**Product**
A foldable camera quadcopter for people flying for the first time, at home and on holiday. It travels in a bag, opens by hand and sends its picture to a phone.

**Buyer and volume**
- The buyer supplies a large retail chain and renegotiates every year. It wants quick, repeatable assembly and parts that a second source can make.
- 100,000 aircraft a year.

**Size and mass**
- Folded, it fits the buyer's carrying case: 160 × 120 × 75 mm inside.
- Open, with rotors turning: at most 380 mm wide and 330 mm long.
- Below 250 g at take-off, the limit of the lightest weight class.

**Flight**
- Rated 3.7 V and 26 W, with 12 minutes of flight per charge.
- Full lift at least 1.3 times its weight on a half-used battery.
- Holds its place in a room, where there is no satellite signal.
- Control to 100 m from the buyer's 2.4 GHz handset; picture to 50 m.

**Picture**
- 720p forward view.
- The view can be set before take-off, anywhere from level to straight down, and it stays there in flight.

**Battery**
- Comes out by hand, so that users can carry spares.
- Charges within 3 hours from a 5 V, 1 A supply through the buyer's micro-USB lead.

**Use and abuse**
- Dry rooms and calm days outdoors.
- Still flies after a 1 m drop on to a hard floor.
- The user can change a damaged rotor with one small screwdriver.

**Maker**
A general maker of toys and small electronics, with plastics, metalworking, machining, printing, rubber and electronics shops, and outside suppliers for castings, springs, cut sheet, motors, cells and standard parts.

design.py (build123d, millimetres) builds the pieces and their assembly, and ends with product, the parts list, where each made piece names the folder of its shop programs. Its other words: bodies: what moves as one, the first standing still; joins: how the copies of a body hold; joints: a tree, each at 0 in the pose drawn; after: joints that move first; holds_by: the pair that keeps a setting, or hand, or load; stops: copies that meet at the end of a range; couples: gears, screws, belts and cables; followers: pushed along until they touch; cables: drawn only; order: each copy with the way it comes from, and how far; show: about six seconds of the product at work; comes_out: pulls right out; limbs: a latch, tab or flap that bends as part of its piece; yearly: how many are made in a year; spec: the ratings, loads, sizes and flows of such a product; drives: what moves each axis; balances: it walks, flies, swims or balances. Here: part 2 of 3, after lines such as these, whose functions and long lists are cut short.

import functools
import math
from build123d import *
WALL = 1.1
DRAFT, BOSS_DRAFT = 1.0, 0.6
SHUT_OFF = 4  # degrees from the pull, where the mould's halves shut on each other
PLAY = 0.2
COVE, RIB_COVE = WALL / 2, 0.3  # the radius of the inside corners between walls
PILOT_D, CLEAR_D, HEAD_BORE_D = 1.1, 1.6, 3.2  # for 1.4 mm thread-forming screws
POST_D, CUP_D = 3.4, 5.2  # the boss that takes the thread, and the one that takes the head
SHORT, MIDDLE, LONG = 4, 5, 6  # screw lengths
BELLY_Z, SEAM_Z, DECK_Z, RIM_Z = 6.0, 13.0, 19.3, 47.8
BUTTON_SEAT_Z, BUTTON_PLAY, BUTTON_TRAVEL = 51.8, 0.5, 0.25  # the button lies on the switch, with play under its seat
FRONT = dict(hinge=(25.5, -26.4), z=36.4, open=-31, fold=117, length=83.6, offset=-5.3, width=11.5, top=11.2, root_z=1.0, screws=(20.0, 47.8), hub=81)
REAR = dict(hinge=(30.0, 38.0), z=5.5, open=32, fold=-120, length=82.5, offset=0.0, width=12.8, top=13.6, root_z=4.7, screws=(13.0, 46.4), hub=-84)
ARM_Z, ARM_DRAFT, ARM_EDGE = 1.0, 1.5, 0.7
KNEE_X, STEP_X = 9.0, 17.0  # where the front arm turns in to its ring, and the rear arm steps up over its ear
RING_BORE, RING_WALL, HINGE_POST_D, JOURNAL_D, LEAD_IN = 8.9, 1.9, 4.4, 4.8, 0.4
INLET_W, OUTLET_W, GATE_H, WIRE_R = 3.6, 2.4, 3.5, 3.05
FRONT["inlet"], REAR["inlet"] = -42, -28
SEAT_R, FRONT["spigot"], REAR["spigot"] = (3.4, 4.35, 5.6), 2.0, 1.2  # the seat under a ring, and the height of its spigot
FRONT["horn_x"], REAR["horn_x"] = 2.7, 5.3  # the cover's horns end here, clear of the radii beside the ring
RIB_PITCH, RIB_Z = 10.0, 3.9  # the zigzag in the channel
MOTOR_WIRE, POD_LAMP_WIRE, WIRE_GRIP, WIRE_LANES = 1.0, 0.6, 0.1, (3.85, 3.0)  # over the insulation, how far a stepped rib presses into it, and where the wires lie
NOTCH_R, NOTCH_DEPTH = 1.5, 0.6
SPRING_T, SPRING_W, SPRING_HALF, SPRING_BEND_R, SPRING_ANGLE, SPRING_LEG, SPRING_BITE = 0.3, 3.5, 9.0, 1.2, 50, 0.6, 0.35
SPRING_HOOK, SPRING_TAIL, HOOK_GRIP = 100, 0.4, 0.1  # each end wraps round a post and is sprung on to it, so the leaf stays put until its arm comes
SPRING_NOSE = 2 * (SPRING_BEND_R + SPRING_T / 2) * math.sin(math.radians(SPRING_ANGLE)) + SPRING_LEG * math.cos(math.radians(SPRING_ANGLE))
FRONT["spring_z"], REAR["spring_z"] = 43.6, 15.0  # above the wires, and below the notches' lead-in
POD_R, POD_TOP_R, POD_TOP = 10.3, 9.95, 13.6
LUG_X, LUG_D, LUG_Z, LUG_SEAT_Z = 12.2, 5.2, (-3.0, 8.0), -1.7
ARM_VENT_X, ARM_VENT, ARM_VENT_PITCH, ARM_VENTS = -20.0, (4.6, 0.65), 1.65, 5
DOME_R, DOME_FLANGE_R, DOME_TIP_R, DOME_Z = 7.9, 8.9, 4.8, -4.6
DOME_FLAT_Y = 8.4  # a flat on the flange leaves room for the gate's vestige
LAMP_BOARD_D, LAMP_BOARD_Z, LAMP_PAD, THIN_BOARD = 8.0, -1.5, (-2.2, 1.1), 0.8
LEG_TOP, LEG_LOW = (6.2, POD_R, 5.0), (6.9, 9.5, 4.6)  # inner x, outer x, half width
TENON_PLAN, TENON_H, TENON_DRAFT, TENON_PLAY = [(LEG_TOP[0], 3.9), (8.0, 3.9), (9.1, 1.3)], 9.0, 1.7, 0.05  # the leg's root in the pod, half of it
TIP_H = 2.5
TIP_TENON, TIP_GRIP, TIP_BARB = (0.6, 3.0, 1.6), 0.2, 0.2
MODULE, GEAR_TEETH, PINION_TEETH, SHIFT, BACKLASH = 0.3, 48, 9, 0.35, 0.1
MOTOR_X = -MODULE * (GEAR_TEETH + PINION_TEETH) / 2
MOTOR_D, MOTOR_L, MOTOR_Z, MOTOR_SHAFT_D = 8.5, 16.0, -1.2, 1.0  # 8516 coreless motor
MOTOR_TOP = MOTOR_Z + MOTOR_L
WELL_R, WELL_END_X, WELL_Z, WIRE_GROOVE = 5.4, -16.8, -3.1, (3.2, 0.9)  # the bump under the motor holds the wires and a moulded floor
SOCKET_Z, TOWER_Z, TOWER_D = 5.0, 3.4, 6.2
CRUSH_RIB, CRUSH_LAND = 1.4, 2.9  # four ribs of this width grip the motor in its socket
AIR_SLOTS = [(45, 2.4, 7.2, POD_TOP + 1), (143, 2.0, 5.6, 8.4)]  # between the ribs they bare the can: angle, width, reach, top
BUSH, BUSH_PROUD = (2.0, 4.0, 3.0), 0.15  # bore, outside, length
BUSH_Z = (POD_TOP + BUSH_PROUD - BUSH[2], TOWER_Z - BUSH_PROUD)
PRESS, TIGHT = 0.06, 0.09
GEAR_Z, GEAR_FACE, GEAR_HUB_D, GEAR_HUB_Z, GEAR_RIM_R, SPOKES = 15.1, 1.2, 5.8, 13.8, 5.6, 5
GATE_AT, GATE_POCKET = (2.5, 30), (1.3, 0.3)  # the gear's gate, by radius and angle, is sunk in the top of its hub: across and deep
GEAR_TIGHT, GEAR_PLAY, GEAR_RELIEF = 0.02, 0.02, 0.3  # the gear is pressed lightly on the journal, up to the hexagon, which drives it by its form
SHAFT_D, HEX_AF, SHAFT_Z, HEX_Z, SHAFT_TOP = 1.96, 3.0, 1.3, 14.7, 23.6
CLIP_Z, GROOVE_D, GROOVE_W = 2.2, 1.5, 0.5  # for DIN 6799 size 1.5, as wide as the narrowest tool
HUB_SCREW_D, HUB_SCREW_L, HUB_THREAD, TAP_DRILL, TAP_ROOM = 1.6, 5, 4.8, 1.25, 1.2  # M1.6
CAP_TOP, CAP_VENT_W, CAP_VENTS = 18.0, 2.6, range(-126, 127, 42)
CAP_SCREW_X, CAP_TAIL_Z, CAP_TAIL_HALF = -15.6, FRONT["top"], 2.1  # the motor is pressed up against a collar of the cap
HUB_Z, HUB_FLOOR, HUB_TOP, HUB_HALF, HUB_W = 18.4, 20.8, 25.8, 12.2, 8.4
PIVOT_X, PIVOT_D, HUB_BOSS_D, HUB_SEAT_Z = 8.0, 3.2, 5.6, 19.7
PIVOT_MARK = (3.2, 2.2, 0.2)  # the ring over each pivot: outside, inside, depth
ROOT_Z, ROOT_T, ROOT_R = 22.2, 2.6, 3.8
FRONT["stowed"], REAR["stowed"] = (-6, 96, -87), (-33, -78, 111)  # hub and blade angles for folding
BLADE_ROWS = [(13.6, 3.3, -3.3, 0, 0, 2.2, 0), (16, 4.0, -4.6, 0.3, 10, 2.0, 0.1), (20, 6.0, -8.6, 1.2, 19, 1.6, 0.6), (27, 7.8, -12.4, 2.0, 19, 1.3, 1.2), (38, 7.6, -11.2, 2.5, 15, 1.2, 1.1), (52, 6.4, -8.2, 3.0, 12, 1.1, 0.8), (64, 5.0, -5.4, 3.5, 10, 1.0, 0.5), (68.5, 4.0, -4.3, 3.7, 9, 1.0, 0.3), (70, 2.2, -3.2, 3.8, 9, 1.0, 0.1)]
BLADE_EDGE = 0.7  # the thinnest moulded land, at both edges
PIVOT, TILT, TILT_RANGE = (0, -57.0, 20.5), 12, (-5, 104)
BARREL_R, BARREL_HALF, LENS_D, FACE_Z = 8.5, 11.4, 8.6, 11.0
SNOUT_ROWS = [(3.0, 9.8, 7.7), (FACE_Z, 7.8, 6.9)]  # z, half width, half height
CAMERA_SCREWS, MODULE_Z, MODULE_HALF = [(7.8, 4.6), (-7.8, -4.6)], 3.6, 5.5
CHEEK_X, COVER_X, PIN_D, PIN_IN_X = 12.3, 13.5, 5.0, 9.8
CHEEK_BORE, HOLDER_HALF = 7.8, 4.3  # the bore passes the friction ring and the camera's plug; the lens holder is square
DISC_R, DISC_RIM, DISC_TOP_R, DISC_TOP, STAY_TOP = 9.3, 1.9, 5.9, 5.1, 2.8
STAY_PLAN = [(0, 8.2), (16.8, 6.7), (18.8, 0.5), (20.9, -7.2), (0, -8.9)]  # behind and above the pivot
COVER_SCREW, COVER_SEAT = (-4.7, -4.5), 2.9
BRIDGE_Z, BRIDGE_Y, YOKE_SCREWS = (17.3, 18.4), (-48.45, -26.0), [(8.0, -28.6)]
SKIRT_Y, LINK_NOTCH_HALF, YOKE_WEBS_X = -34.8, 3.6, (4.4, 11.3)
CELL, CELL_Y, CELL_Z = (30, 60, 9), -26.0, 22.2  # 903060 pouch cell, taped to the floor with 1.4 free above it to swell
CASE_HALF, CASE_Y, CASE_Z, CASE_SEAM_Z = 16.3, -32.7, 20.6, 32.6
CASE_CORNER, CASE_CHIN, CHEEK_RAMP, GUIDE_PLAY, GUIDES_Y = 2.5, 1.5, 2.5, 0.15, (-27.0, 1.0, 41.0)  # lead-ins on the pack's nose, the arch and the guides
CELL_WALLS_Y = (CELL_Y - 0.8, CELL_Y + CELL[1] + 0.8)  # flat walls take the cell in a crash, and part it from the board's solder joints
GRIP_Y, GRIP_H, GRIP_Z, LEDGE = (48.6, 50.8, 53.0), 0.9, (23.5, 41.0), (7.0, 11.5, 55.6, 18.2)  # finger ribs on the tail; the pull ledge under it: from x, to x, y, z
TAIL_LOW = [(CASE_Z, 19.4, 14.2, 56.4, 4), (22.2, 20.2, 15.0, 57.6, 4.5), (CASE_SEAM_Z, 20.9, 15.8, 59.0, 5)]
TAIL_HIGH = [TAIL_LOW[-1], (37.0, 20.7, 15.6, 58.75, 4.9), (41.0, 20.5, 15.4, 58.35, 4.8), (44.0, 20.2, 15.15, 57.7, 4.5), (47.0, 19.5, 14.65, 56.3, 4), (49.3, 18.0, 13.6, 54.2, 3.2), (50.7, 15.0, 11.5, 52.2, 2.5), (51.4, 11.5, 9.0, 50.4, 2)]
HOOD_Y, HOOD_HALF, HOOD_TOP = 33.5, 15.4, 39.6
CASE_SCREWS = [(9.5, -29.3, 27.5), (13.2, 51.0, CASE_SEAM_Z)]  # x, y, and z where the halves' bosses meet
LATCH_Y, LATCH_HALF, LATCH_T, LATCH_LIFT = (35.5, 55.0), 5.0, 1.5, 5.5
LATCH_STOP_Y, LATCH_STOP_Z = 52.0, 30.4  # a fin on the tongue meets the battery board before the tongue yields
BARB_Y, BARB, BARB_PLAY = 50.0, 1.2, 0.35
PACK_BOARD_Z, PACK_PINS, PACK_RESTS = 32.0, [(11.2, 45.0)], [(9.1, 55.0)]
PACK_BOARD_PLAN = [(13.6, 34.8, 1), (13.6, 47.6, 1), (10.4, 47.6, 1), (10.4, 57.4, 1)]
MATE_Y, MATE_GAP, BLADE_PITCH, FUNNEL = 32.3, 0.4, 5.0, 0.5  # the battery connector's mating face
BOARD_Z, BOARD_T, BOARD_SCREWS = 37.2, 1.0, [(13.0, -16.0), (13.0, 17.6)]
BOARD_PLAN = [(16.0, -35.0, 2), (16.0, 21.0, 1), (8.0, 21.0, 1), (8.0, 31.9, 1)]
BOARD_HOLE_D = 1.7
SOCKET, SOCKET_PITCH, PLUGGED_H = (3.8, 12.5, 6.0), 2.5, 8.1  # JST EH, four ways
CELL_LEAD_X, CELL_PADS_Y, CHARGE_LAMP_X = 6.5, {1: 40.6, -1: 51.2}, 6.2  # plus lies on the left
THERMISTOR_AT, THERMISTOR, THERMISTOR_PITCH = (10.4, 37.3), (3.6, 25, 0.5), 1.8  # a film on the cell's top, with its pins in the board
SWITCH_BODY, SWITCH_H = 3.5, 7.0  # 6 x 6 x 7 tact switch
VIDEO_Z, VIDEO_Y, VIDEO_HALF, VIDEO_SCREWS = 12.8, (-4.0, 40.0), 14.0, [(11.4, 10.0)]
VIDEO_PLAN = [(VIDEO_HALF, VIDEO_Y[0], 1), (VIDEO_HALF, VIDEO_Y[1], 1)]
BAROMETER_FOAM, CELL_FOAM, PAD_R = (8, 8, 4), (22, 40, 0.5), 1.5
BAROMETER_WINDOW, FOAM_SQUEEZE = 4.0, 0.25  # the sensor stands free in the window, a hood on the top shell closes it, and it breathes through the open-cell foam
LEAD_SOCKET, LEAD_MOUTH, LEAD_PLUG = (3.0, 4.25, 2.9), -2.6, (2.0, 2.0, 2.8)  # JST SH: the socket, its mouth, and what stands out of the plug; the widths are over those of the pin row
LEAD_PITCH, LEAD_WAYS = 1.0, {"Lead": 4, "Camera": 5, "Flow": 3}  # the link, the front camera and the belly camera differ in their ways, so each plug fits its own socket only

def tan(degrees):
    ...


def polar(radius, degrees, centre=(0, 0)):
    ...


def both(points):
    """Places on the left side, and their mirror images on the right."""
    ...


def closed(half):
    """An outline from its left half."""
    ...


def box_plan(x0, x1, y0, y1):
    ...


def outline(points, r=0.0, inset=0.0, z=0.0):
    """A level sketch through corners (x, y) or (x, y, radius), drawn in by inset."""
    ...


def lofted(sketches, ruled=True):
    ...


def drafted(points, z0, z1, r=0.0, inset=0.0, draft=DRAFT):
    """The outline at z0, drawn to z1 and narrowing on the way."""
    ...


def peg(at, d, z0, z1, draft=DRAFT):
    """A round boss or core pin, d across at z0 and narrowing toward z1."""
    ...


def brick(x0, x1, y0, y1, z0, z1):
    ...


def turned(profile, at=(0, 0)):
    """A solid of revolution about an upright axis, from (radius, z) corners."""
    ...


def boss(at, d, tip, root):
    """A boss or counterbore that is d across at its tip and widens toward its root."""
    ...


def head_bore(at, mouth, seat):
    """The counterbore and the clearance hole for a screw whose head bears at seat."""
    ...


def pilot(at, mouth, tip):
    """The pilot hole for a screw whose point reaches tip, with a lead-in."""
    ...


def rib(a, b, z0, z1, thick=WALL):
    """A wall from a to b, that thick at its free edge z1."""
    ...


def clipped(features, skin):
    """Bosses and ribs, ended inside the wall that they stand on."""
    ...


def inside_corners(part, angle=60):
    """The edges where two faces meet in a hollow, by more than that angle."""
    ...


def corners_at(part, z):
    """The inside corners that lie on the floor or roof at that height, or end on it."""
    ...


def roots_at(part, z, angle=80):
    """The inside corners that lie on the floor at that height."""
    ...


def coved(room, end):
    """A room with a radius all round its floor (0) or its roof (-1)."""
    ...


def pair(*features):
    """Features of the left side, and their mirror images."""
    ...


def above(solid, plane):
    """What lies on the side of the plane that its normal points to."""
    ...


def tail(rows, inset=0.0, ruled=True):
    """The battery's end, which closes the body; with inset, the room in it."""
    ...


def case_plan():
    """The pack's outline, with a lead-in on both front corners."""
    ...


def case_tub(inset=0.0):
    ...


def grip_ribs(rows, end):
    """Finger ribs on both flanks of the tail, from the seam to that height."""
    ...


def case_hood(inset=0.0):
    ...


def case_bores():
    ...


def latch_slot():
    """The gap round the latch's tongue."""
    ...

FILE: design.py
def make_battery_base():
    floor = CASE_Z + WALL
    with BuildPart() as base:
        x0, x1, y, z = LEDGE
        add([case_tub(), tail(TAIL_LOW), *grip_ribs(TAIL_LOW, GRIP_Z[0]), *pair(rib((x0, y), (x1, y), CASE_Z + 0.3, z))])
        add([coved(case_tub(WALL), 0), coved(tail(TAIL_LOW, WALL), 0)], mode=Mode.SUBTRACT)
        # walls before and behind the cell; the rear one carries the board
        (front, back), half, notch = CELL_WALLS_Y, CASE_HALF - 0.7, CELL_LEAD_X - 1.2
        add([rib((-half, front), (half, front), floor - 0.1, CASE_SEAM_Z - 0.2), rib((-half, back), (half, back), floor - 0.1, PACK_BOARD_Z)])
        fillet(inside_corners(base.part).filter_by_position(Axis.Z, floor - 0.1, floor + COVE).filter_by_position(Axis.Y, front - WALL, back + WALL), COVE)
        # the latch: a tongue in the floor, with a barb, a thumb pad and a stop
        root, top = back + WALL / 2, CASE_Z + LATCH_T
        with BuildSketch(Plane.YZ):
            add(outline([(back, floor - 0.1), (LATCH_Y[1], floor - 0.1), (LATCH_Y[1], top), (root, top, WALL), (root, top + 2), (back, top + 2)]))
        extrude(amount=LATCH_HALF, both=True)
        add(rib((-3, LATCH_STOP_Y), (3, LATCH_STOP_Y), floor, LATCH_STOP_Z))
        add(latch_slot(), mode=Mode.SUBTRACT)
        fillet(roots_at(base.part, top).filter_by_position(Axis.Y, BARB_Y, LATCH_Y[1]), COVE)
        with BuildSketch(Plane.YZ):
            Polygon((BARB_Y - 3.6, CASE_Z + 0.1), (BARB_Y - 0.6, CASE_Z - BARB), (BARB_Y, CASE_Z - BARB), (BARB_Y, CASE_Z + 0.1), align=None)
            Polygon((LATCH_Y[1] - 1.8, CASE_Z + 0.1), (LATCH_Y[1] - 1.4, CASE_Z - 1.6), (LATCH_Y[1] - 0.3, CASE_Z - 1.6), (LATCH_Y[1], CASE_Z + 0.1), align=None)
        extrude(amount=LATCH_HALF - 1.2, both=True)
        # notches in the rear wall let the leads and the thermistor pass
        add(pair(drafted(box_plan(notch, notch + 2.4, back - 1, back + 1), CELL_Z + 2.5, CASE_SEAM_Z, draft=-DRAFT)), mode=Mode.SUBTRACT)
        add(drafted(box_plan(notch + 1, THERMISTOR_AT[0] + THERMISTOR[0] / 2 + 0.4, back - 1, back + 1), CELL_Z + CELL[2] - 0.2, CASE_SEAM_Z, draft=-DRAFT), mode=Mode.SUBTRACT)
        # posts for the board, and screw cups
        for at in both(PACK_PINS):
            add([boss(at, 2.8, PACK_BOARD_Z, floor - 0.1), peg(at, 1.4, PACK_BOARD_Z - 0.1, PACK_BOARD_Z + THIN_BOARD - 0.1, 0)])
        add([*(boss((side * x, y), CUP_D, z, floor - 0.1) for x, y, z in CASE_SCREWS for side in (1, -1)), *(boss(at, 2.0, PACK_BOARD_Z, floor - 0.1) for at in both(PACK_RESTS))])
        fillet(roots_at(base.part, floor).filter_by(lambda edge: edge.is_closed), COVE)
        add(case_bores(), mode=Mode.SUBTRACT)
    return base.part


def lid_windows():
    """Notches for the blade socket, the micro-USB plug and the charge lamp."""
    spans = (((-6.3, 6.3, MATE_Y - 0.3, HOOD_Y + 1.6), 4.9), ((-4.3, 4.3, 56, 61), 3.4), ((CHARGE_LAMP_X - 0.6, CHARGE_LAMP_X + 0.6, 56, 61), 1.4))
    return [drafted(box_plan(*plan), CASE_SEAM_Z + high, CASE_SEAM_Z - 0.5, draft=-SHUT_OFF) for plan, high in spans]


def make_battery_lid():
    with BuildPart() as lid:
        brow = Plane((0, CASE_Y + CASE_CHIN, CASE_SEAM_Z + WALL), z_dir=(0, tan(20), -1))
        add([above(drafted(case_plan(), CASE_SEAM_Z, CASE_SEAM_Z + WALL), brow), case_hood(), tail(TAIL_HIGH, ruled=False), *grip_ribs(TAIL_HIGH[:5], GRIP_Z[1])])
        add([case_hood(WALL), tail(TAIL_HIGH, WALL, False)], mode=Mode.SUBTRACT)
        skin = tail(TAIL_HIGH, WALL / 2, False)
        (fx, fy, fz), (bx, by, bz) = CASE_SCREWS
        add([*pair(boss((fx, fy), POST_D, fz, CASE_SEAM_Z + 0.1)), *pair(clipped([boss((bx, by), POST_D, bz, 55)], skin)[0])])
        add([boss(at, 2.6, PACK_BOARD_Z + THIN_BOARD + 0.05, HOOD_TOP - WALL / 2) for at in both(PACK_PINS)])
        add(pair(*clipped([boss(PACK_RESTS[0], 2.0, PACK_BOARD_Z + THIN_BOARD + 0.05, 55)], skin)))
        add([*lid_windows(), *(pilot((side * x, y), z, z - WALL + MIDDLE) for x, y, z in CASE_SCREWS for side in (1, -1))], mode=Mode.SUBTRACT)
    return lid.part


# ================================================================ camera and its yoke
def cover_plane(side):
    """A yoke cover's frame: x runs aft from the pivot, and z outward."""
    return Plane((side * COVER_X, PIVOT[1], PIVOT[2]), x_dir=(0, 1, 0), z_dir=(side, 0, 0))


def between_cheeks():
    """The room between the cheeks, which lean apart above and below the bridge."""
    z, lean = sum(BRIDGE_Z) / 2, 20 * tan(BOSS_DRAFT)
    return lofted([outline(box_plan(-half, half, -90, -10), z=level) for half, level in ((CHEEK_X + lean, z - 20), (CHEEK_X, z), (CHEEK_X + lean, z + 20))])


def make_camera_yoke():
    with BuildPart() as yoke:
        with BuildSketch(cover_plane(1)):
            Circle(DISC_R)
            add(outline(STAY_PLAN, 0.5))
            add(outline(box_plan(17.5, SKIRT_Y - PIVOT[1], SEAM_Z - PIVOT[2], BRIDGE_Z[1] - PIVOT[2])))  # the heel, which the shells clamp
        extrude(amount=-2)
        bore = CHEEK_BORE / 2
        add([between_cheeks(), cover_plane(1).location * turned([(0, -3), (bore, -3), (bore, -0.3), (bore + 0.4, 0.1), (0, 0.1)])], mode=Mode.SUBTRACT)
        r, top = POST_D / 2 - 0.1, COVER_SEAT - WALL
        add(cover_plane(1).location * turned([(0, -0.1), (r, -0.1), (r - 0.03, top - 0.5), (r - 0.45, top), (0, top)], COVER_SCREW))
        add(cover_plane(1).location * pilot(COVER_SCREW, top, -2), mode=Mode.SUBTRACT)
        mirror(about=Plane.YZ)
        # the bridge, its ribbed tongue with a notch for the link lead, and the skirt that stands on the belly's rim
        with BuildSketch(Plane.XY.offset(BRIDGE_Z[0])):
            add(outline(closed([(CHEEK_X + 0.5, BRIDGE_Y[0]), (CHEEK_X + 0.5, SKIRT_Y), (CHEEK_X - 0.3, SKIRT_Y), (CHEEK_X - 0.3, BRIDGE_Y[1], 1), (LINK_NOTCH_HALF, BRIDGE_Y[1], 1), (LINK_NOTCH_HALF, SKIRT_Y + 0.2, 1)])))
            with Locations(*both(YOKE_SCREWS)):
                Circle(CLEAR_D / 2, mode=Mode.SUBTRACT)
        extrude(amount=BRIDGE_Z[1] - BRIDGE_Z[0])
        add(lofted([outline(box_plan(-CHEEK_X - 0.5, CHEEK_X + 0.5, front, SKIRT_Y), z=z, inset=drawn) for z, front, drawn in ((SEAM_Z, -35.9, 0.08), (BRIDGE_Z[0], -36.8, 0))]))
        add(pair(*(rib((x, SKIRT_Y - 0.5), (x, BRIDGE_Y[1] - 1.2), BRIDGE_Z[0] + 0.1, SEAM_Z + 0.3) for x in YOKE_WEBS_X)))
        # radii where the bridge and the skirt meet the cheeks, and in the pockets between the webs
        fillet(inside_corners(yoke.part).filter_by_position(Axis.Y, BRIDGE_Y[0] + 0.5, SKIRT_Y - 0.5).filter_by_position(Axis.X, -CHEEK_X - 0.2, CHEEK_X + 0.2), COVE)
        fillet(inside_corners(yoke.part).filter_by(lambda edge: edge.center().Y > SKIRT_Y - 0.5 and YOKE_WEBS_X[0] < abs(edge.center().X) < YOKE_WEBS_X[1]), COVE)
    return yoke.part


def cover_skin(inset=0.0):
    disc = turned([(0, -inset), (DISC_R - inset, -inset), (DISC_R - inset - 0.1, DISC_RIM - inset * 0.4), (DISC_TOP_R - inset * 0.4, DISC_TOP - inset), (0, DISC_TOP - inset)])
    stay = lofted([outline(STAY_PLAN, 1.0, inset + drawn, z) for z, drawn in ((-inset, 0), (STAY_TOP - 0.8 - inset * 0.5, 0.1), (STAY_TOP - inset, 0.8 - inset * 0.5))])
    return disc + stay


def cover_bore():
    return head_bore(COVER_SCREW, DISC_TOP + 0.5, COVER_SEAT)


def lead_notch():
    return brick(17, 23, -6.0, -4.2, -1, STAY_TOP - WALL)


def make_left_yoke_cover():
    tip = PIN_IN_X - COVER_X
    with BuildPart() as cover:
        add(cover_skin())
        add(cover_skin(WALL * 0.95), mode=Mode.SUBTRACT)
        add(clipped([boss(COVER_SCREW, CUP_D, COVER_SEAT - WALL, DISC_TOP)], cover_skin(WALL / 2)))
        # the hollow pivot pin, slit for the camera's lead, and the lead's way out into the body
        add(turned([(1.5, tip), (PIN_D / 2 - 0.4, tip), (PIN_D / 2 - 0.05, tip + 0.4), (PIN_D / 2 + 0.04, DISC_TOP - 0.5), (1.4, DISC_TOP - 0.5)]))
        # three ribs centre the pin in the cheek, and press the friction ring on to the camera
        add([rib(polar(2, a), polar(CHEEK_BORE / 2 - 0.2, a), DISC_TOP - 0.5, CHEEK_X - COVER_X, 1.8) for a in (60, 180, 300)])
        add([drafted(box_plan(0, 3.5, -0.75, 0.75), DISC_TOP - WALL - 0.1, tip - 1, draft=-BOSS_DRAFT), lead_notch(), cover_bore()], mode=Mode.SUBTRACT)
    return cover.part


def make_right_yoke_cover():
    return mirror(make_left_yoke_cover(), Plane.XZ)


def camera_skin(way, inset=0.0):
    """The front (1) or back (-1) half of the camera housing."""
    barrel = Solid.make_cylinder(BARREL_R - inset, 40, Plane((-20, 0, 0), x_dir=(0, 0, -way), z_dir=(1, 0, 0)))
    solid = (barrel & drafted(box_plan(-BARREL_HALF, BARREL_HALF, -12, 12), 0, way * 12, inset=inset, draft=BOSS_DRAFT)).solid()
    if way < 0:
        return solid
    (z0, w0, h0), (z1, w1, h1) = SNOUT_ROWS
    rows = [(z0 - 1, w0 + 0.25, h0 + 0.1, 0), (z1 - 0.6 - inset, w1 + 0.15, h1 + 0.06, 0), (z1 - inset, w1, h1, 0.4)]
    return solid + lofted([outline(box_plan(-w, w, -h, h), 2.4, inset + drawn, z) for z, w, h, drawn in rows])


def pivot_bore():
    return Solid.make_cylinder(PIN_D / 2 + 0.1, 40, Plane((-20, 0, 0), z_dir=(1, 0, 0)))


def make_camera_front():
    with BuildPart() as front:
        add(camera_skin(1))
        add([camera_skin(1, WALL), pivot_bore()], mode=Mode.SUBTRACT)
        # four ribs carry the module's board, and clock it by the flats of its lens holder
        rests = [rib((x, side * (HOLDER_HALF + 0.06)), (x, side * 9), FACE_Z, MODULE_Z) for side in (1, -1) for x in (3.2, -3.2)]
        add(clipped([*(boss(at, POST_D, 0, FACE_Z) for at in CAMERA_SCREWS), *rests], camera_skin(1, WALL / 2)))
        with BuildSketch(Plane.XY.offset(FACE_Z)):
            Circle(LENS_D / 2 + 1)
        extrude(amount=-0.2, mode=Mode.SUBTRACT)
        add([peg((0, 0), LENS_D + PLAY, FACE_Z - 1.6, FACE_Z + 1, 0), *(pilot(at, 0, MIDDLE - WALL) for at in CAMERA_SCREWS)], mode=Mode.SUBTRACT)
    return front.part


def camera_bores():
    return [head_bore(at, -BARREL_R, -WALL) for at in CAMERA_SCREWS]


def make_camera_back():
    with BuildPart() as back:
        add(camera_skin(-1))
        add([camera_skin(-1, WALL), pivot_bore()], mode=Mode.SUBTRACT)
        add(clipped([boss(at, CUP_D, 0, -BARREL_R) for at in CAMERA_SCREWS], camera_skin(-1, WALL / 2)))
        add([boss((0, side * 4), 2.0, MODULE_Z - WALL, -7.0) for side in (1, -1)])  # they hold the module in
        add(rib((-3.5, -0.6), (3.5, -0.6), -BARREL_R + 0.5, -10.3, 1.2))  # the upper tilt stop
        add(camera_bores(), mode=Mode.SUBTRACT)
    return back.part


# ================================================================ arms
def pod_at(arm, x=0.0):
    return arm["length"] + x, arm["offset"]


def beam_plan(arm):
    near, far = arm["offset"] - arm["width"] / 2, arm["offset"] + arm["width"] / 2
    root = [(0, far), (-3.4, -4.0), (KNEE_X, near, 3)] if arm is FRONT else [(1.0, far - 0.05), (1.0, near + 0.05), (KNEE_X, near)]
    return [*root, (arm["length"], near), (arm["length"], far), *([] if arm is FRONT else [(KNEE_X, far)])]


def tail_plan(end):
    """The outline round the motor, which narrows to its inboard end."""
    return [(MOTOR_X + WELL_R, -WELL_R, WELL_R - 0.1), (MOTOR_X + WELL_R, WELL_R, WELL_R - 0.1), (MOTOR_X - 1.8, WELL_R, 4), (end, 2.4, 2), (end, -2.4, 2), (MOTOR_X - 1.8, -WELL_R, 4)]


def cap_tail_plan():
    """The tongue that the pod's cap is screwed down by."""
    half, end = CAP_TAIL_HALF, CAP_SCREW_X - 2
    return [(MOTOR_X - 2, half), (end, half, half - 0.3), (end, -half, half - 0.3), (MOTOR_X - 2, -half)]


def cap_pocket(arm, grow=0.0):
    return Pos(*pod_at(arm)) * drafted(cap_tail_plan(), CAP_TAIL_Z - grow, POD_TOP + 1, inset=-PLAY - grow, draft=-DRAFT)


def grip_x(arm):
    """The cross rib that grips the wires."""
    return arm["screws"][1] - 1.5 * RIB_PITCH


def channel_ribs(arm):
    """A zigzag against twisting, the rib that grips the wires on the cover, and a web that ties the motor's socket to the walls."""
    y, half, root = arm["offset"], (arm["width"] - WALL) / 2, arm["top"] - WALL / 2
    nodes = [(grip_x(arm) + k * RIB_PITCH, y + half * (-1) ** k) for k in range(-1, 4)]
    # the first rib is shallower where the wires climb to a stepped root
    ribs = [rib(a, b, root, RIB_Z + (k == 0) * (arm["root_z"] - ARM_Z)) for k, (a, b) in enumerate(zip(nodes, nodes[1:]))]
    across = lambda x, low, thick: rib((x, y - POD_R), (x, y + POD_R), POD_TOP, low, thick)
    channel, pod, _ = arm_room(arm, WALL * 0.7)
    floor, step = ARM_Z + WALL - WIRE_GRIP, WIRE_LANES[0] - MOTOR_WIRE / 2 - 0.05
    grip = [across(grip_x(arm), floor + MOTOR_WIRE, WALL), rib((grip_x(arm), y - step), (grip_x(arm), y + step), floor + MOTOR_WIRE + 0.1, floor + POD_LAMP_WIRE, WALL - 0.1)]
    return clipped([*ribs, *grip, across(arm["length"] + MOTOR_X - 0.4, SOCKET_Z, 4.6)], channel + pod)


def cover_z(arm, x):
    """The underside of the arm at x."""
    return arm["root_z"] if x < STEP_X else ARM_Z


def cover_seat(arm, x):
    return cover_z(arm, x) + 1.6


def under_step(arm, lift=0.0):
    """What lies under the stepped root of a rear arm."""
    z = arm["root_z"] + lift
    return drafted(box_plan(-20, STEP_X + lift, -20, 20), z, -6, draft=-2)


def ring(arm):
    return peg((0, 0), arm["width"], arm["root_z"], arm["top"], BOSS_DRAFT)


def arm_room(arm, inset=WALL):
    """The channel, the pod and the ring's bore, all open below."""
    channel = drafted(beam_plan(arm), ARM_Z - 1, arm["top"] - inset, inset=inset - tan(ARM_DRAFT), draft=ARM_DRAFT)
    pod = turned([(0, ARM_Z - 1), (POD_R - inset, ARM_Z - 1), (POD_TOP_R - inset, POD_TOP - inset), (0, POD_TOP - inset)], pod_at(arm))
    return channel, pod, peg((0, 0), RING_BORE + 2 * (WALL - inset), arm["root_z"] - 1, arm["top"] - 1.2 * inset, BOSS_DRAFT)


def gate_top(arm):
    return arm["root_z"] + arm["spigot"] + GATE_H


def outlet_angle(arm):
    """It points straight inboard half way through the fold."""
    return 180 - arm["open"] - arm["fold"] / 2


def wire_gates(arm):
    """The wires' ways into the ring and out of it, both open below; the outlet is flared."""
    r, half = arm["width"] / 2, OUTLET_W / 2
    outlet = [(2, -half), (r - 0.6, -half), (r + 0.4, -half - 0.9), (r + 0.4, half + 0.9), (r - 0.6, half), (2, half)]
    return [Rot(0, 0, angle) * drafted(plan, gate_top(arm), 0, draft=-DRAFT) for angle, plan in ((arm["inlet"], box_plan(2, r + 0.4, -INLET_W / 2, INLET_W / 2)), (outlet_angle(arm), outlet))]


def ring_bore(arm):
    """Wide for the spigot and the wires, narrower behind the notches, and then the journal with its lead-in."""
    low, step, top, wide, journal = arm["root_z"] - 1, gate_top(arm) + 0.1, arm["top"], RING_BORE / 2, JOURNAL_D / 2
    narrow = min(arm["width"] / 2 - RING_WALL, wide - 0.2)
    return turned([(0, low), (wide + 0.03, low), (wide - 0.1, step), (narrow, step + 0.5), (narrow - 0.07, top - 1.3), (journal, top - 1.3), (journal, top - LEAD_IN), (journal + LEAD_IN + 0.1, top + 0.1), (0, top + 0.1)])


def detent_notch(arm, swing):
    """It flares at the top, where the spring's nose is led in."""
    low, top = arm["root_z"] - 0.1, arm["top"]
    r = NOTCH_R + (top - 0.6 - low) * tan(BOSS_DRAFT)
    return turned([(0, low), (NOTCH_R, low), (r, top - 0.6), (r + 0.6, top + 0.1), (0, top + 0.1)], polar(arm["width"] / 2 - NOTCH_DEPTH + NOTCH_R, 180 - arm["open"] - swing))


def leg_tenon(top=TENON_H, play=0.0):
    plan = [*((x, -y) for x, y in TENON_PLAN), *TENON_PLAN[::-1]]
    return drafted(plan, 0, top, r=0.6, inset=-play, draft=TENON_DRAFT)


def motor_seat(at):
    """A drafted bore with crush ribs. They have a lead-in below, and grip the motor on two short straight lands, the lower a little less."""
    grip, low = (MOTOR_D - TIGHT) / 2, SOCKET_Z - 0.2
    ribs = [rib(polar(6, a, at), polar(6, a + 180, at), POD_TOP + 1, low - 1, CRUSH_RIB) for a in (0, 90)]
    lands = [(grip + 0.35, low), (grip + 0.025, low + 0.8), (grip + 0.025, low + 0.8 + CRUSH_LAND), (grip, POD_TOP - CRUSH_LAND), (grip, POD_TOP)]
    return (peg(at, MOTOR_D + 0.1, POD_TOP, low, -BOSS_DRAFT) - ribs) + turned([(0, low), *lands, (0, POD_TOP)], at)


def air_slots(at):
    """Two pairs: one open to the cap's vents, where the spoked gear stirs the air, and one to the vents under the arm."""
    return [Pos(*at) * Rot(0, 0, side * angle) * drafted(box_plan(3, reach, -wide / 2, wide / 2), top, SOCKET_Z - 0.3, draft=-BOSS_DRAFT) for angle, wide, reach, top in AIR_SLOTS for side in (1, -1)]

def make_arm(arm):
    top, pod, motor = arm["top"], pod_at(arm), pod_at(arm, MOTOR_X)
    lean = (top - ARM_EDGE - ARM_Z) * tan(ARM_DRAFT)
    channel, pod_room, _ = arm_room(arm)
    with BuildPart() as body:
        add(lofted([outline(beam_plan(arm), inset=drawn, z=z) for z, drawn in ((ARM_Z, 0), (top - ARM_EDGE, lean), (top, lean + ARM_EDGE))]))
        add([ring(arm), turned([(0, ARM_Z), (POD_R, ARM_Z), (POD_TOP_R, POD_TOP), (0, POD_TOP)], pod)])
        if top < POD_TOP:  # the motor's socket rises out of a front arm
            add(peg(motor, 2 * WELL_R, top - ARM_EDGE - 0.1, POD_TOP))
        lug = drafted(lug_plan(), ARM_Z, LUG_Z[1] + 2, draft=3)
        add(Pos(*pod) * above(lug, Plane((LUG_X, 0, LUG_Z[1]), z_dir=(-0.6, 0, -1))))
        add([*(channel - peg((0, 0), arm["width"] + 0.1, -1, top, -DRAFT)).solids(), pod_room, ring_bore(arm)], mode=Mode.SUBTRACT)
        if arm["root_z"] > ARM_Z:
            add(under_step(arm), mode=Mode.SUBTRACT)
        # the ring: gates for the wires, and a detent notch for each end of the swing
        add([*wire_gates(arm), *(detent_notch(arm, swing) for swing in (0, arm["fold"]))], mode=Mode.SUBTRACT)
        add([*channel_ribs(arm), *(boss((x, arm["offset"]), POST_D, cover_seat(arm, x) + WALL, top - WALL / 2) for x in arm["screws"])])  # ribs, and posts for the cover
        fillet(corners_at(body.part, top - WALL).filter_by_position(Axis.X, 0, motor[0]), COVE)
        # the gearbox: shaft tower, motor socket and the cap's spigot
        deck = POD_TOP - WALL / 2
        screw, screw_end = pod_at(arm, CAP_SCREW_X), CAP_TAIL_Z - MIDDLE - 0.3
        add([peg(pod, TOWER_D, TOWER_Z, deck, -DRAFT), rib(pod, motor, deck, SOCKET_Z + 0.3, 4.6), boss(motor, MOTOR_D + 2, SOCKET_Z, deck)])
        add([boss(screw, POST_D, screw_end, CAP_TAIL_Z - 0.1), rib(screw, motor, CAP_TAIL_Z - 0.1, screw_end + 0.2, 2.6)])
        if top > CAP_TAIL_Z:
            add(clipped([cap_pocket(arm, WALL)], arm_room(arm, WALL * 0.6)[0]))
        add(cap_pocket(arm), mode=Mode.SUBTRACT)
        if arm is FRONT:  # the socket of the leg's tenon, braced on the tower
            (inner, half), low = TENON_PLAN[0], ARM_Z + WALL + 0.05
            block = Pos(*pod) * drafted(box_plan(inner - WALL, POD_R, -half - WALL, half + WALL), low, deck, r=1, draft=-BOSS_DRAFT)
            add([*clipped([block], arm_room(arm, WALL * 0.7)[1]), rib(pod_at(arm, 2.6), pod_at(arm, inner - 0.5), deck, SOCKET_Z)])
            add(Pos(*pod) * leg_tenon(POD_TOP - WALL, TENON_PLAY), mode=Mode.SUBTRACT)
        with BuildSketch(Plane.XY.offset(POD_TOP)):
            with Locations(pod):
                Circle(POD_TOP_R - WALL)
                Circle(POD_TOP_R - 2 * WALL, mode=Mode.SUBTRACT)
            with Locations(motor):
                Circle(WELL_R + 0.3, mode=Mode.SUBTRACT)
        extrude(amount=0.8)
        seat, through, upper, lower = (BUSH[1] - PRESS) / 2, BUSH[1] / 2 - 0.5, BUSH_Z[0], BUSH_Z[1] + BUSH[2]
        add(turned([(0, TOWER_Z - 1), (seat + 0.3, TOWER_Z - 1), (seat + 0.3, TOWER_Z), (seat, TOWER_Z + 0.3), (seat, lower), (through + 0.05, lower), (through, upper),
                    (seat, upper), (seat, POD_TOP - 0.3), (seat + 0.3, POD_TOP), (0, POD_TOP)], pod), mode=Mode.SUBTRACT)
        add([motor_seat(motor), *air_slots(motor)], mode=Mode.SUBTRACT)
        fillet(corners_at(body.part, POD_TOP - WALL).filter_by_position(Axis.X, motor[0], pod[0] + POD_R), COVE)
        # ribs that hold the dome down, and the pilots of all screws
        add([rib(polar(DOME_R, a, pod), polar(POD_TOP_R - 0.45, a, pod), deck, ARM_Z + WALL + 0.05) for a in ((-100, 100) if arm is FRONT else (-100, 0, 100))])
        add([*(pilot((x, arm["offset"]), cover_seat(arm, x) + WALL, cover_seat(arm, x) + MIDDLE) for x in arm["screws"]),
             pilot(pod_at(arm, LUG_X), ARM_Z, LUG_SEAT_Z + LONG), pilot(screw, CAP_TAIL_Z, CAP_TAIL_Z + WALL - MIDDLE)], mode=Mode.SUBTRACT)
    return body.part


def make_left_front_arm():
    return make_arm(FRONT)


def make_right_front_arm():
    return mirror(make_arm(FRONT), Plane.XZ)


def make_left_rear_arm():
    return make_arm(REAR)


def make_right_rear_arm():
    return mirror(make_arm(REAR), Plane.XZ)


def lug_plan():
    r = LUG_D / 2
    return [(POD_R - 1.6, -r), (LUG_X + r, -r, r - 0.1), (LUG_X + r, r, r - 0.1), (POD_R - 1.6, r)]


def motor_well(arm):
    rows = [(ARM_Z, 0), (MOTOR_Z - 0.5, 0.05), (MOTOR_Z - 1.3, 0.6), (WELL_Z, 1.6)]
    return Pos(*pod_at(arm)) * lofted([outline(tail_plan(WELL_END_X), inset=drawn, z=z) for z, drawn in rows])


def wire_groove():
    """The lamp wires' way out of the dome."""
    wide, deep = WIRE_GROOVE
    return drafted(box_plan(MOTOR_X, -2, -wide / 2, wide / 2), MOTOR_Z - deep, 3, r=0.8, draft=-DRAFT)


def dome_room():
    return turned([(0, DOME_Z + 1.2), (DOME_TIP_R + 0.9, DOME_Z + 1.2), (DOME_R - 0.17, -0.97), (DOME_R + 0.1, 0), (DOME_R + 0.12, 2), (0, 2)])


def well_rooms(arm):
    """The room in the cover: a hollow under the motor, where the lamp wires lie free, a ramp up to the channel, and the dome's seat."""
    wall = WELL_R - (MOTOR_D + PLAY) / 2
    rows = [(MOTOR_Z - WIRE_GROOVE[1], wall + 0.9, 0), (MOTOR_Z - 0.1, wall, 0), (ARM_Z + 0.2, wall - 0.05, 0), (3, wall - 0.1, 1.4)]
    hollow = lofted([outline(tail_plan(WELL_END_X - ramp), inset=drawn, z=z) for z, drawn, ramp in rows])
    return [Pos(*pod_at(arm)) * room for room in (hollow, wire_groove(), dome_room())]


def arm_cover_bores(arm):
    return [*(head_bore((x, arm["offset"]), cover_z(arm, x) - 0.5, cover_seat(arm, x)) for x in arm["screws"]), boss(pod_at(arm, LUG_X), HEAD_BORE_D, LUG_SEAT_Z, LUG_Z[0] - 0.5)]


def make_arm_cover(arm):
    pod, (vent_l, vent_w) = pod_at(arm), ARM_VENT
    with BuildPart() as cover:
        # the strip that closes the channel; under a rear arm it steps up with the root
        add(drafted(beam_plan(arm), ARM_Z, arm["root_z"] + WALL, inset=WALL + 0.1, draft=ARM_DRAFT))
        if arm["root_z"] > ARM_Z:
            add([under_step(arm), drafted(box_plan(STEP_X + WALL + 0.15, 120, -20, 20), ARM_Z + WALL, 9, draft=-2)], mode=Mode.SUBTRACT)
        add([peg((0, 0), arm["width"] + 0.8, 0, 9, 0), brick(pod[0] + MOTOR_X - 4.4, 120, -20, 20, 0, 9)], mode=Mode.SUBTRACT)
        add(drafted(box_plan(-10, arm["horn_x"], -10, 10), 0, 9, draft=-DRAFT), mode=Mode.SUBTRACT)
        with BuildSketch(Plane.XY):
            with Locations(pod_at(arm, ARM_VENT_X)):
                with GridLocations(0, ARM_VENT_PITCH, 1, ARM_VENTS):
                    Rectangle(vent_l, vent_w)
        extrude(amount=3, mode=Mode.SUBTRACT)
        # the ring round the dome, the lug, and the bump under the motor
        with BuildSketch(Plane.XY):
            with Locations(pod):
                Circle(POD_R)
                add(outline(lug_plan()))
        extrude(amount=ARM_Z)
        add([motor_well(arm), Pos(*pod) * brick(WELL_END_X - 0.5, WELL_END_X + 2, -3.6, 3.6, ARM_Z - 0.4, ARM_Z + 0.1)])
        if arm is REAR:
            add(Pos(*pod) * drafted(lug_plan(), 0, LUG_Z[0]))
        add(well_rooms(arm), mode=Mode.SUBTRACT)
        add([boss((x, arm["offset"]), CUP_D, cover_seat(arm, x) + WALL, cover_z(arm, x) + WALL / 2) for x in arm["screws"]])
        add([*arm_cover_bores(arm), peg(pod_at(arm, LUG_X), CLEAR_D, LUG_SEAT_Z - 0.1, 2, 0)], mode=Mode.SUBTRACT)
        if arm is FRONT:
            add(Pos(*pod) * leg_tenon(play=2 * TENON_PLAY), mode=Mode.SUBTRACT)
    return cover.part


def make_left_front_cover():
    return make_arm_cover(FRONT)


def make_right_front_cover():
    return mirror(make_arm_cover(FRONT), Plane.XZ)


def make_rear_cover():
    return make_arm_cover(REAR)


def cap_room(inset=WALL):
    """Over the gear, the motor and the pinion; with no inset, the cap's outside."""
    r, low, collar, lid = POD_TOP_R - inset * 0.9, POD_TOP - inset * 2.5, WELL_R - inset * 0.9, MOTOR_TOP + WALL - inset
    gear = turned([(0, low), (r, low), (r - 0.05, 15.6 - inset * 0.4), (r - 1.95 + inset * 0.45, CAP_TOP - inset), (0, CAP_TOP - inset)])
    motor = turned([(0, low), (collar, low), (collar - 0.05, lid - 0.6 + inset * 0.45), (collar - 0.7 + inset * 0.45, lid), (0, lid)], (MOTOR_X, 0))
    return gear + motor + peg((MOTOR_X, 0), 6.8 - 2 * inset, low, CAP_TOP - inset)


def cap_vents():
    return [Rot(0, 0, a) * drafted(box_plan(POD_TOP_R - 2.6, POD_TOP_R + 1, -CAP_VENT_W / 2, CAP_VENT_W / 2), POD_TOP + 1.2, CAP_TOP + 1, draft=-4) for a in CAP_VENTS]


def make_pod_cap():
    with BuildPart() as cap:
        add(cap_room(0))
        with BuildSketch(Plane.XY.offset(CAP_TAIL_Z)):
            add(outline(cap_tail_plan()))
            with Locations((CAP_SCREW_X, 0)):
                Circle(CLEAR_D / 2, mode=Mode.SUBTRACT)
        extrude(amount=WALL)
        with BuildSketch(Plane.XY.offset(CAP_TAIL_Z + WALL)):
            add(outline(cap_tail_plan()))
            with Locations((MOTOR_X, 0)):
                Circle(WELL_R, mode=Mode.INTERSECT)
        extrude(amount=POD_TOP - CAP_TAIL_Z - WALL)
        add([cap_room(), peg((0, 0), 4.2, POD_TOP, CAP_TOP + 1, 0), *cap_vents()], mode=Mode.SUBTRACT)
    return cap.part


def dome_notch():
    return peg((MOTOR_X, 0), MOTOR_D + 2 * PLAY, MOTOR_Z - PLAY / 2, 3, -SHUT_OFF) + wire_groove()


def make_dome():
    flange = ARM_Z + WALL
    with BuildPart() as dome:
        with BuildSketch(Plane.XZ):
            Polygon((0, DOME_Z), (DOME_TIP_R - 0.4, DOME_Z), (DOME_TIP_R, DOME_Z + 0.4), (DOME_TIP_R + 0.1, DOME_Z + 1.1), (DOME_TIP_R + 0.8, DOME_Z + 1.3), (DOME_R - 0.3, -0.9), (DOME_R - 0.05, 0), (DOME_R, ARM_Z),
                    (DOME_FLANGE_R, ARM_Z), (DOME_FLANGE_R, flange), (DOME_R - 1.05, flange), (DOME_R - 1.2, -0.3), (DOME_TIP_R - 0.6, DOME_Z + 2.2), (DOME_TIP_R - 1.2, DOME_Z + 1.1), (0, DOME_Z + 1.1), align=None)
        revolve(axis=Axis.Z)
        # ribs spread the light, and carry the lamp board
        with BuildSketch(Plane.XZ) as facet:
            Polygon((3.3, DOME_Z + 0.6), (4.2, DOME_Z + 0.9), (DOME_R - 0.9, -0.6), (DOME_R - 0.9, 0), (LAMP_BOARD_D / 2 + 0.3, -0.5), (LAMP_BOARD_D / 2 + 0.1, LAMP_BOARD_Z), (3.4, LAMP_BOARD_Z), align=None)
        ribs = extrude(amount=WALL / 2, both=True, mode=Mode.PRIVATE)
        add([Rot(0, 0, a) * ribs for a in (-120, -80, -40, 0, 40, 80, 120)])
        add([dome_notch(), brick(-POD_R, POD_R, DOME_FLAT_Y, POD_R, 0, 3)], mode=Mode.SUBTRACT)
    return dome.part


def make_front_dome():
    """The leg cuts a flat on it."""
    with BuildPart() as dome:
        add(make_dome())
        add(brick(LEG_TOP[0] - 0.1, POD_R, -POD_R, POD_R, DOME_Z - 1, 3), mode=Mode.SUBTRACT)
    return dome.part


def leg_plan(inner, outer, half):
    return [(inner, -half + 0.3), (outer - 1.2, -half), (outer, -half * 0.45, 4), (outer, half * 0.45, 4), (outer - 1.2, half), (inner, half - 0.3)]


LEG_END = TIP_H - FRONT["z"]
TIP_X = (LEG_LOW[0] + LEG_LOW[1]) / 2


def make_leg():
    half_t, half_w, long = TIP_TENON
    with BuildPart() as leg:
        loft([outline(leg_plan(*LEG_TOP), 0.6), outline(leg_plan(*LEG_LOW), 0.6, z=LEG_END)], ruled=True)
        add([drafted(lug_plan(), 0, LUG_Z[0]), leg_tenon()])
        chamfer(leg.faces().sort_by(Axis.Z)[-1].edges(), 0.3)
        with BuildSketch(Plane.YZ.offset(TIP_X)):  # the barbed tenon for the foot tip
            Polygon(*closed([(half_w, LEG_END + 0.1), (half_w, LEG_END - 0.6), (half_w + TIP_BARB, LEG_END - 0.8), (half_w - 0.2, LEG_END - long)])[::-1], align=None)
        extrude(amount=half_t, both=True)
        add([head_bore((LUG_X, 0), LUG_Z[0] - 0.5, LUG_SEAT_Z), peg((LUG_X, 0), CLEAR_D, LUG_SEAT_Z, 1, 0)], mode=Mode.SUBTRACT)
    return leg.part


def make_foot_tip():
    half_t, half_w, long = TIP_TENON
    with BuildPart() as tip:
        loft([outline(leg_plan(*LEG_LOW), 0.8, drawn, z) for z, drawn in ((LEG_END, -0.15), (LEG_END - TIP_H + 0.4, -0.1), (LEG_END - TIP_H, 0.25))], ruled=True)
        add(brick(TIP_X - half_t + TIP_GRIP / 2, TIP_X + half_t - TIP_GRIP / 2, -half_w + TIP_GRIP / 2, half_w - TIP_GRIP / 2, LEG_END + 1, LEG_END - long - 0.05), mode=Mode.SUBTRACT)
    return tip.part


def make_detent_spring():
    """A leaf with a nose in its middle and a hook at each end: x points to the ring, y runs along the leaf."""
    r, foot = SPRING_BEND_R + SPRING_T / 2, SPRING_HALF - SPRING_NOSE
    with BuildPart() as spring:
        with BuildSketch():
            with BuildLine():
                tip = polar(r, -SPRING_HOOK, (-SPRING_BEND_R, -SPRING_HALF))
                path = Line(polar(SPRING_TAIL, -SPRING_HOOK - 90, tip), tip)
                for turn, straight in ((SPRING_HOOK, foot), (-SPRING_ANGLE, SPRING_LEG), (2 * SPRING_ANGLE, SPRING_LEG), (-SPRING_ANGLE, foot), (SPRING_HOOK, SPRING_TAIL)):
                    bend = JernArc(path @ 1, path % 1, r, turn)
                    path = Line(bend @ 1, bend @ 1 + (bend % 1) * straight)
            trace(line_width=SPRING_T)
        extrude(amount=SPRING_W, dir=(0, 0, 1))
    return spring.part


# ================================================================ rotor drive
def gear_outline(teeth, shift):
    """Involute teeth of 20 degrees, one of them on +x."""
    pressure = math.radians(20)
    pitch = MODULE * teeth / 2
    base, tip, root = pitch * math.cos(pressure), pitch + MODULE * (1 + shift), pitch - MODULE * (1.25 - shift)
    involute = lambda r: math.tan(math.acos(min(base / r, 1))) - math.acos(min(base / r, 1))
    half = lambda r: math.degrees((MODULE * (math.pi / 2 + 2 * shift * math.tan(pressure)) - BACKLASH / 2) / (2 * pitch) + involute(pitch) - involute(r))
    middle, step, edges = (root + tip) / 2, 360 / teeth, []
    for k in range(teeth):
        up, down = ([polar(r, k * step + side * half(r)) for r in (root, middle, tip)] for side in (-1, 1))
        edges += [Edge.make_three_point_arc(*up), Edge.make_line(up[2], down[2]), Edge.make_three_point_arc(*down[::-1]), Edge.make_line(down[0], polar(root, (k + 1) * step - half(root)))]
    return Face(Wire(edges))


def hexagon(across):
    return [polar(across / math.sqrt(3), 60 * k) for k in range(6)]


def make_main_gear():
    top = GEAR_Z + GEAR_FACE
    with BuildPart() as gear:
        with BuildSketch(Plane.XY.offset(GEAR_Z)):
            add(gear_outline(GEAR_TEETH, -SHIFT))
            Circle(GEAR_RIM_R, mode=Mode.SUBTRACT)
            with PolarLocations((GEAR_RIM_R + 2) / 2, SPOKES):
                Rectangle(GEAR_RIM_R - 1.4, 1.3)
        extrude(amount=GEAR_FACE)
        with BuildSketch(Plane.XY.offset(GEAR_HUB_Z)):
            Circle(GEAR_HUB_D / 2)
            Circle((SHAFT_D - GEAR_TIGHT) / 2, mode=Mode.SUBTRACT)
        extrude(amount=top - GEAR_HUB_Z)
        # the pocket for the shaft's hexagon, with relieved corners and a lead-in
        with BuildSketch(Plane.XY.offset(HEX_Z)):
            Polygon(*hexagon(HEX_AF + GEAR_PLAY), align=None)
            with Locations(*hexagon(HEX_AF - GEAR_RELIEF)):
                Circle(GEAR_RELIEF)
        extrude(amount=3, mode=Mode.SUBTRACT)
        add(drafted(hexagon(HEX_AF - 0.1), top - LEAD_IN, top + 0.1, draft=-35), mode=Mode.SUBTRACT)
        add(boss(polar(*GATE_AT), GATE_POCKET[0], top - GATE_POCKET[1], top + 0.1), mode=Mode.SUBTRACT)
    return gear.part


def make_rotor_shaft():
    r, groove = SHAFT_D / 2, GROOVE_D / 2
    with BuildPart() as shaft:
        with BuildSketch(Plane.XZ):
            Polygon((0, SHAFT_Z), (r - 0.2, SHAFT_Z), (r, SHAFT_Z + 0.2), (r, CLIP_Z), (groove, CLIP_Z), (groove, CLIP_Z + GROOVE_W), (r, CLIP_Z + GROOVE_W), (r, HEX_Z), (0, HEX_Z), align=None)
        revolve(axis=Axis.Z)
        with BuildSketch(Plane.XY.offset(HEX_Z)):
            Polygon(*hexagon(HEX_AF), align=None)
        extrude(amount=SHAFT_TOP - HEX_Z)
        tapped, drilled, core = SHAFT_TOP - HUB_THREAD, SHAFT_TOP - HUB_THREAD - TAP_ROOM, TAP_DRILL / 2
        add(turned([(0, SHAFT_TOP), (HUB_SCREW_D / 2, SHAFT_TOP), (HUB_SCREW_D / 2, tapped), (core, tapped), (core, drilled), (0, drilled - core * tan(31))]), mode=Mode.SUBTRACT)
    return shaft.part


# ================================================================ propeller
PIVOTS = [(PIVOT_X, 0), (-PIVOT_X, 0)]


def make_hub():
    with BuildPart() as hub:
        with BuildSketch(Plane.XY.offset(HUB_FLOOR)):
            SlotOverall(2 * HUB_HALF, HUB_W)
        extrude(amount=HUB_Z - HUB_FLOOR, taper=2)
        chamfer(hub.faces().sort_by(Axis.Z)[0].edges(), 0.4)
        add(peg((0, 0), HUB_BOSS_D, HUB_FLOOR, SHAFT_TOP))
        add([drafted(hexagon(HEX_AF + 0.08), HUB_Z - 0.5, SHAFT_TOP + 0.5, draft=-BOSS_DRAFT), *(head_bore(at, HUB_Z - 0.5, HUB_SEAT_Z) + peg(at, CLEAR_D, HUB_SEAT_Z, SHAFT_TOP, 0) for at in PIVOTS)], mode=Mode.SUBTRACT)
    return hub.part


def make_hub_plate():
    with BuildPart() as plate:
        with BuildSketch(Plane.XY.offset(SHAFT_TOP)):
            SlotOverall(2 * HUB_HALF, HUB_W)
        extrude(amount=HUB_TOP - SHAFT_TOP, taper=2)
        fillet(plate.faces().sort_by(Axis.Z)[-1].edges(), 0.5)
        with BuildSketch(Plane.XY.offset(HUB_TOP)):
            with Locations(*PIVOTS):
                Circle(PIVOT_MARK[0] / 2)
                Circle(PIVOT_MARK[1] / 2, mode=Mode.SUBTRACT)
        extrude(amount=-PIVOT_MARK[2], mode=Mode.SUBTRACT)
        add([boss(at, PIVOT_D, HUB_FLOOR, SHAFT_TOP) for at in PIVOTS])
        add([boss((0, 0), 3.6, SHAFT_TOP + WALL, HUB_TOP + 1), peg((0, 0), HUB_SCREW_D + PLAY, SHAFT_TOP - 1, HUB_TOP, 0), *(pilot(at, HUB_FLOOR, HUB_SEAT_Z + MIDDLE - 0.3) for at in PIVOTS)], mode=Mode.SUBTRACT)
    return plate.part


def blade_line(row, share, lift=0.0):
    """A point of a blade section, share of the way from the trailing to the leading edge, on its middle line or lifted to a face."""
    radius, lead, trail, rise, pitch, thick, camber = row
    y, bow = trail + share * (lead - trail), 4 * share * (1 - share)
    edge = max(BLADE_EDGE, thick - 0.7)
    return Vector(radius - PIVOT_X, y, rise + y * tan(pitch) + camber * bow + lift * (edge + (thick - edge) * bow * (0.6 + 0.8 * share)) / 2)


def make_anticlockwise_blade():
    """It turns anticlockwise, seen from above. The origin is its pivot."""
    shares = (0, 0.25, 0.5, 0.75, 1)
    with BuildPart() as blade:
        with BuildSketch(Plane.XY.offset(-ROOT_T / 2)):
            Circle(ROOT_R)
            add(outline([(0, -ROOT_R + 0.1), (BLADE_ROWS[0][0] - PIVOT_X + 0.1, -3.5), (BLADE_ROWS[0][0] - PIVOT_X + 0.1, 3.5), (0, ROOT_R - 0.1)]))
            Circle(PIVOT_D / 2 + 0.15, mode=Mode.SUBTRACT)
        extrude(amount=ROOT_T)
        sections = []
        for row in BLADE_ROWS:
            upper, lower = ([blade_line(row, s, lift) for s in shares] for lift in (1, -1))
            sections.append(Wire([Edge.make_spline(upper, parameters=list(shares)), Edge.make_line(upper[-1], lower[-1]), Edge.make_spline(lower[::-1], parameters=list(shares)), Edge.make_line(lower[0], upper[0])]))
        add(Solid.make_loft(sections))
    return blade.part


def make_clockwise_blade():
    return mirror(make_anticlockwise_blade(), Plane.XZ)


# ================================================================ boards and foam
def make_board(plan, thick, holes, d=BOARD_HOLE_D):
    with BuildPart() as board:
        with BuildSketch():
            add(outline(closed(plan)))
            with Locations(*both(holes)):
                Circle(d / 2, mode=Mode.SUBTRACT)
        extrude(amount=thick)
    return board.part


def make_flight_board():
    return make_board(BOARD_PLAN, BOARD_T, BOARD_SCREWS)


def make_video_board():
    return make_board(VIDEO_PLAN, THIN_BOARD, VIDEO_SCREWS)


def make_battery_board():
    return make_board(PACK_BOARD_PLAN, THIN_BOARD, PACK_PINS)


def make_lamp_board():
    with BuildPart() as board:
        with BuildSketch():
            Circle(LAMP_BOARD_D / 2)
        extrude(amount=THIN_BOARD)
    return board.part


def make_pad(width, length, thick, window=0.0):
    with BuildPart() as pad:
        with BuildSketch():
            RectangleRounded(width, length, PAD_R)
            if window:
                Circle(window / 2, mode=Mode.SUBTRACT)
        extrude(amount=thick)
    return pad.part


def make_barometer_foam():
    return make_pad(*BAROMETER_FOAM, BAROMETER_WINDOW)


def make_cell_foam():
    return make_pad(*CELL_FOAM)


def make_screw(length, d=1.4, head_d=2.7, head_h=1.16, point=1.12):
    """A pan head with a cross recess; thread-forming if it has a point."""
    tip = 0.15 if point > 0.5 else d / 2 - point
    with BuildPart() as screw:
        with BuildSketch(Plane.XZ):
            Polygon((0, -length), (tip, -length), (d / 2, point - length), (d / 2, 0), (head_d / 2, 0), (head_d / 2, head_h * 0.55), (head_d * 0.35, head_h), (0, head_h), align=None)
        revolve(axis=Axis.Z)
        with BuildSketch(Plane.XY.offset(head_h)):
            Rectangle(head_d * 0.55, 0.35)
            Rectangle(0.35, head_d * 0.55)
        extrude(amount=-head_h * 0.6, mode=Mode.SUBTRACT)
    return screw.part


def make_sleeve(bore, outside, length):
    with BuildPart() as sleeve:
        with BuildSketch():
            Circle(outside / 2)
            Circle(bore / 2, mode=Mode.SUBTRACT)
        extrude(amount=length)
    return sleeve.part


def make_clip():
    with BuildPart() as clip:
        with BuildSketch():
            Circle(2)
            Circle(GROOVE_D / 2, mode=Mode.SUBTRACT)
            Polygon((0, 0.64), (0, -0.64), (0.6, -0.64), (2.2, -0.7), (2.2, 0.7), (0.6, 0.64), align=None, mode=Mode.SUBTRACT)
        extrude(amount=0.4)
    return clip.part


def make_o_ring(bore, cord):
    with BuildPart() as ring_:
        Torus((bore + cord) / 2, cord / 2)
    return ring_.part


def make_motor():
    with BuildPart() as motor:
        with BuildSketch():
            Circle(MOTOR_D / 2)
        extrude(amount=MOTOR_L)
        chamfer(motor.edges().filter_by(GeomType.CIRCLE), 0.25)
        add(peg((0, 0), MOTOR_SHAFT_D + 0.04, 1, MOTOR_L, 0), mode=Mode.SUBTRACT)
    return motor.part


def make_motor_rotor():
    """The motor's shaft, with the brass pinion that it is sold with."""
    with BuildPart() as rotor:
        with BuildSketch(Plane.XY.offset(GEAR_Z - 0.15 - MOTOR_Z)):
            add(gear_outline(PINION_TEETH, SHIFT))
        extrude(amount=GEAR_FACE + 0.45)
        add(peg((0, 0), MOTOR_SHAFT_D, 1.05, GEAR_Z + GEAR_FACE + 0.3 - MOTOR_Z, 0))
    return rotor.part


def make_led():
    with BuildPart() as led:
        add([peg((0, 0), 3.8, 0, 1, 0), peg((0, 0), 3, 1, 3.66, 0), brick(-1.5, 1.5, -0.25, 0.25, -4, 0) - brick(-1, 1, -1, 1, -5, 0)])
        with Locations((0, 0, 3.66)):
            Sphere(1.5)
    return led.part


def make_front_camera():
    with BuildPart() as module:
        add([brick(-MODULE_HALF, MODULE_HALF, -MODULE_HALF, MODULE_HALF, MODULE_Z - WALL, MODULE_Z), brick(-HOLDER_HALF, HOLDER_HALF, -HOLDER_HALF, HOLDER_HALF, MODULE_Z, 7)])
        with BuildSketch(Plane.XZ):
            with BuildLine():
                Polyline((0, FACE_Z - 0.4), (0, 7), (LENS_D / 2, 7), (LENS_D / 2, FACE_Z - 0.4), (3.6, FACE_Z - 0.4), (3.2, FACE_Z - 1.1))
                RadiusArc((3.2, FACE_Z - 1.1), (0, FACE_Z - 0.4), -7.7)
            make_face()
        revolve(axis=Axis.Z)
    return module.part


def make_belly_camera():
    with BuildPart() as module:
        add([brick(-4, 4, -4, 4, 0, 3.6), turned([(0, 0), (2.3, 0), (2.3, -1.4), (1.6, -1.4), (1.4, -1.1), (0, -1.4)])])
    return module.part


def make_cell():
    with BuildPart() as cell:
        Box(*CELL, align=(Align.CENTER, Align.MIN, Align.MIN))
        fillet(cell.edges().filter_by(Axis.Y), 1.5)
    return cell.part


def make_switch():
    with BuildPart() as switch:
        Box(6, 6, SWITCH_BODY, align=(Align.CENTER, Align.CENTER, Align.MIN))
        add(peg((0, 0), 3.5, SWITCH_BODY - 1.5, SWITCH_BODY, 0), mode=Mode.SUBTRACT)
    return switch.part


def make_switch_plunger():
    with BuildPart() as plunger:
        add(peg((0, 0), 3.4, SWITCH_BODY - 1.5 + BUTTON_TRAVEL, SWITCH_H, 0))
    return plunger.part


def make_arm_socket():
    w, long, high = SOCKET
    with BuildPart() as socket:
        Box(w, long, high, align=(Align.CENTER, Align.CENTER, Align.MIN))
        add([brick(0.55 - w / 2, w / 2 - 0.55, 0.55 - long / 2, long / 2 - 0.55, 1.5, high), brick(0, w, -2, 2, 1.5, high)], mode=Mode.SUBTRACT)
    return socket.part


def make_arm_plug():
    w, long, high = SOCKET
    with BuildPart() as plug:
        add([brick(0.53 - w / 2, w / 2 - 0.53, 0.53 - long / 2, long / 2 - 0.53, 1.5, high + 1), brick(0, w / 2, -1.9, 1.9, 1.5, high + 1), brick(-w / 2, w / 2, 0.25 - long / 2, long / 2 - 0.25, high + 0.6, PLUGGED_H)])
    return plug.part


def make_lead_socket(ways):
    (more, long, high), row = LEAD_SOCKET, (ways - 1) * LEAD_PITCH
    half, inner = (row + more) / 2, (row + LEAD_PLUG[0]) / 2 - 0.02
    with BuildPart() as socket:
        add(brick(-half, half, LEAD_MOUTH, LEAD_MOUTH + long, 0, high))
        add(brick(-inner, inner, LEAD_MOUTH, LEAD_MOUTH + 3, 0.52, high - 0.52), mode=Mode.SUBTRACT)
    return socket.part


def make_lead_plug(ways):
    (more, long, high), top = LEAD_PLUG, LEAD_SOCKET[2]
    w = (ways - 1) * LEAD_PITCH + more
    with BuildPart() as plug:
        add([brick(-w / 2, w / 2, LEAD_MOUTH - long, LEAD_MOUTH, top - high, top), brick(-w / 2, w / 2, LEAD_MOUTH, LEAD_MOUTH + 2.9, 0.5, top - 0.5)])
    return plug.part
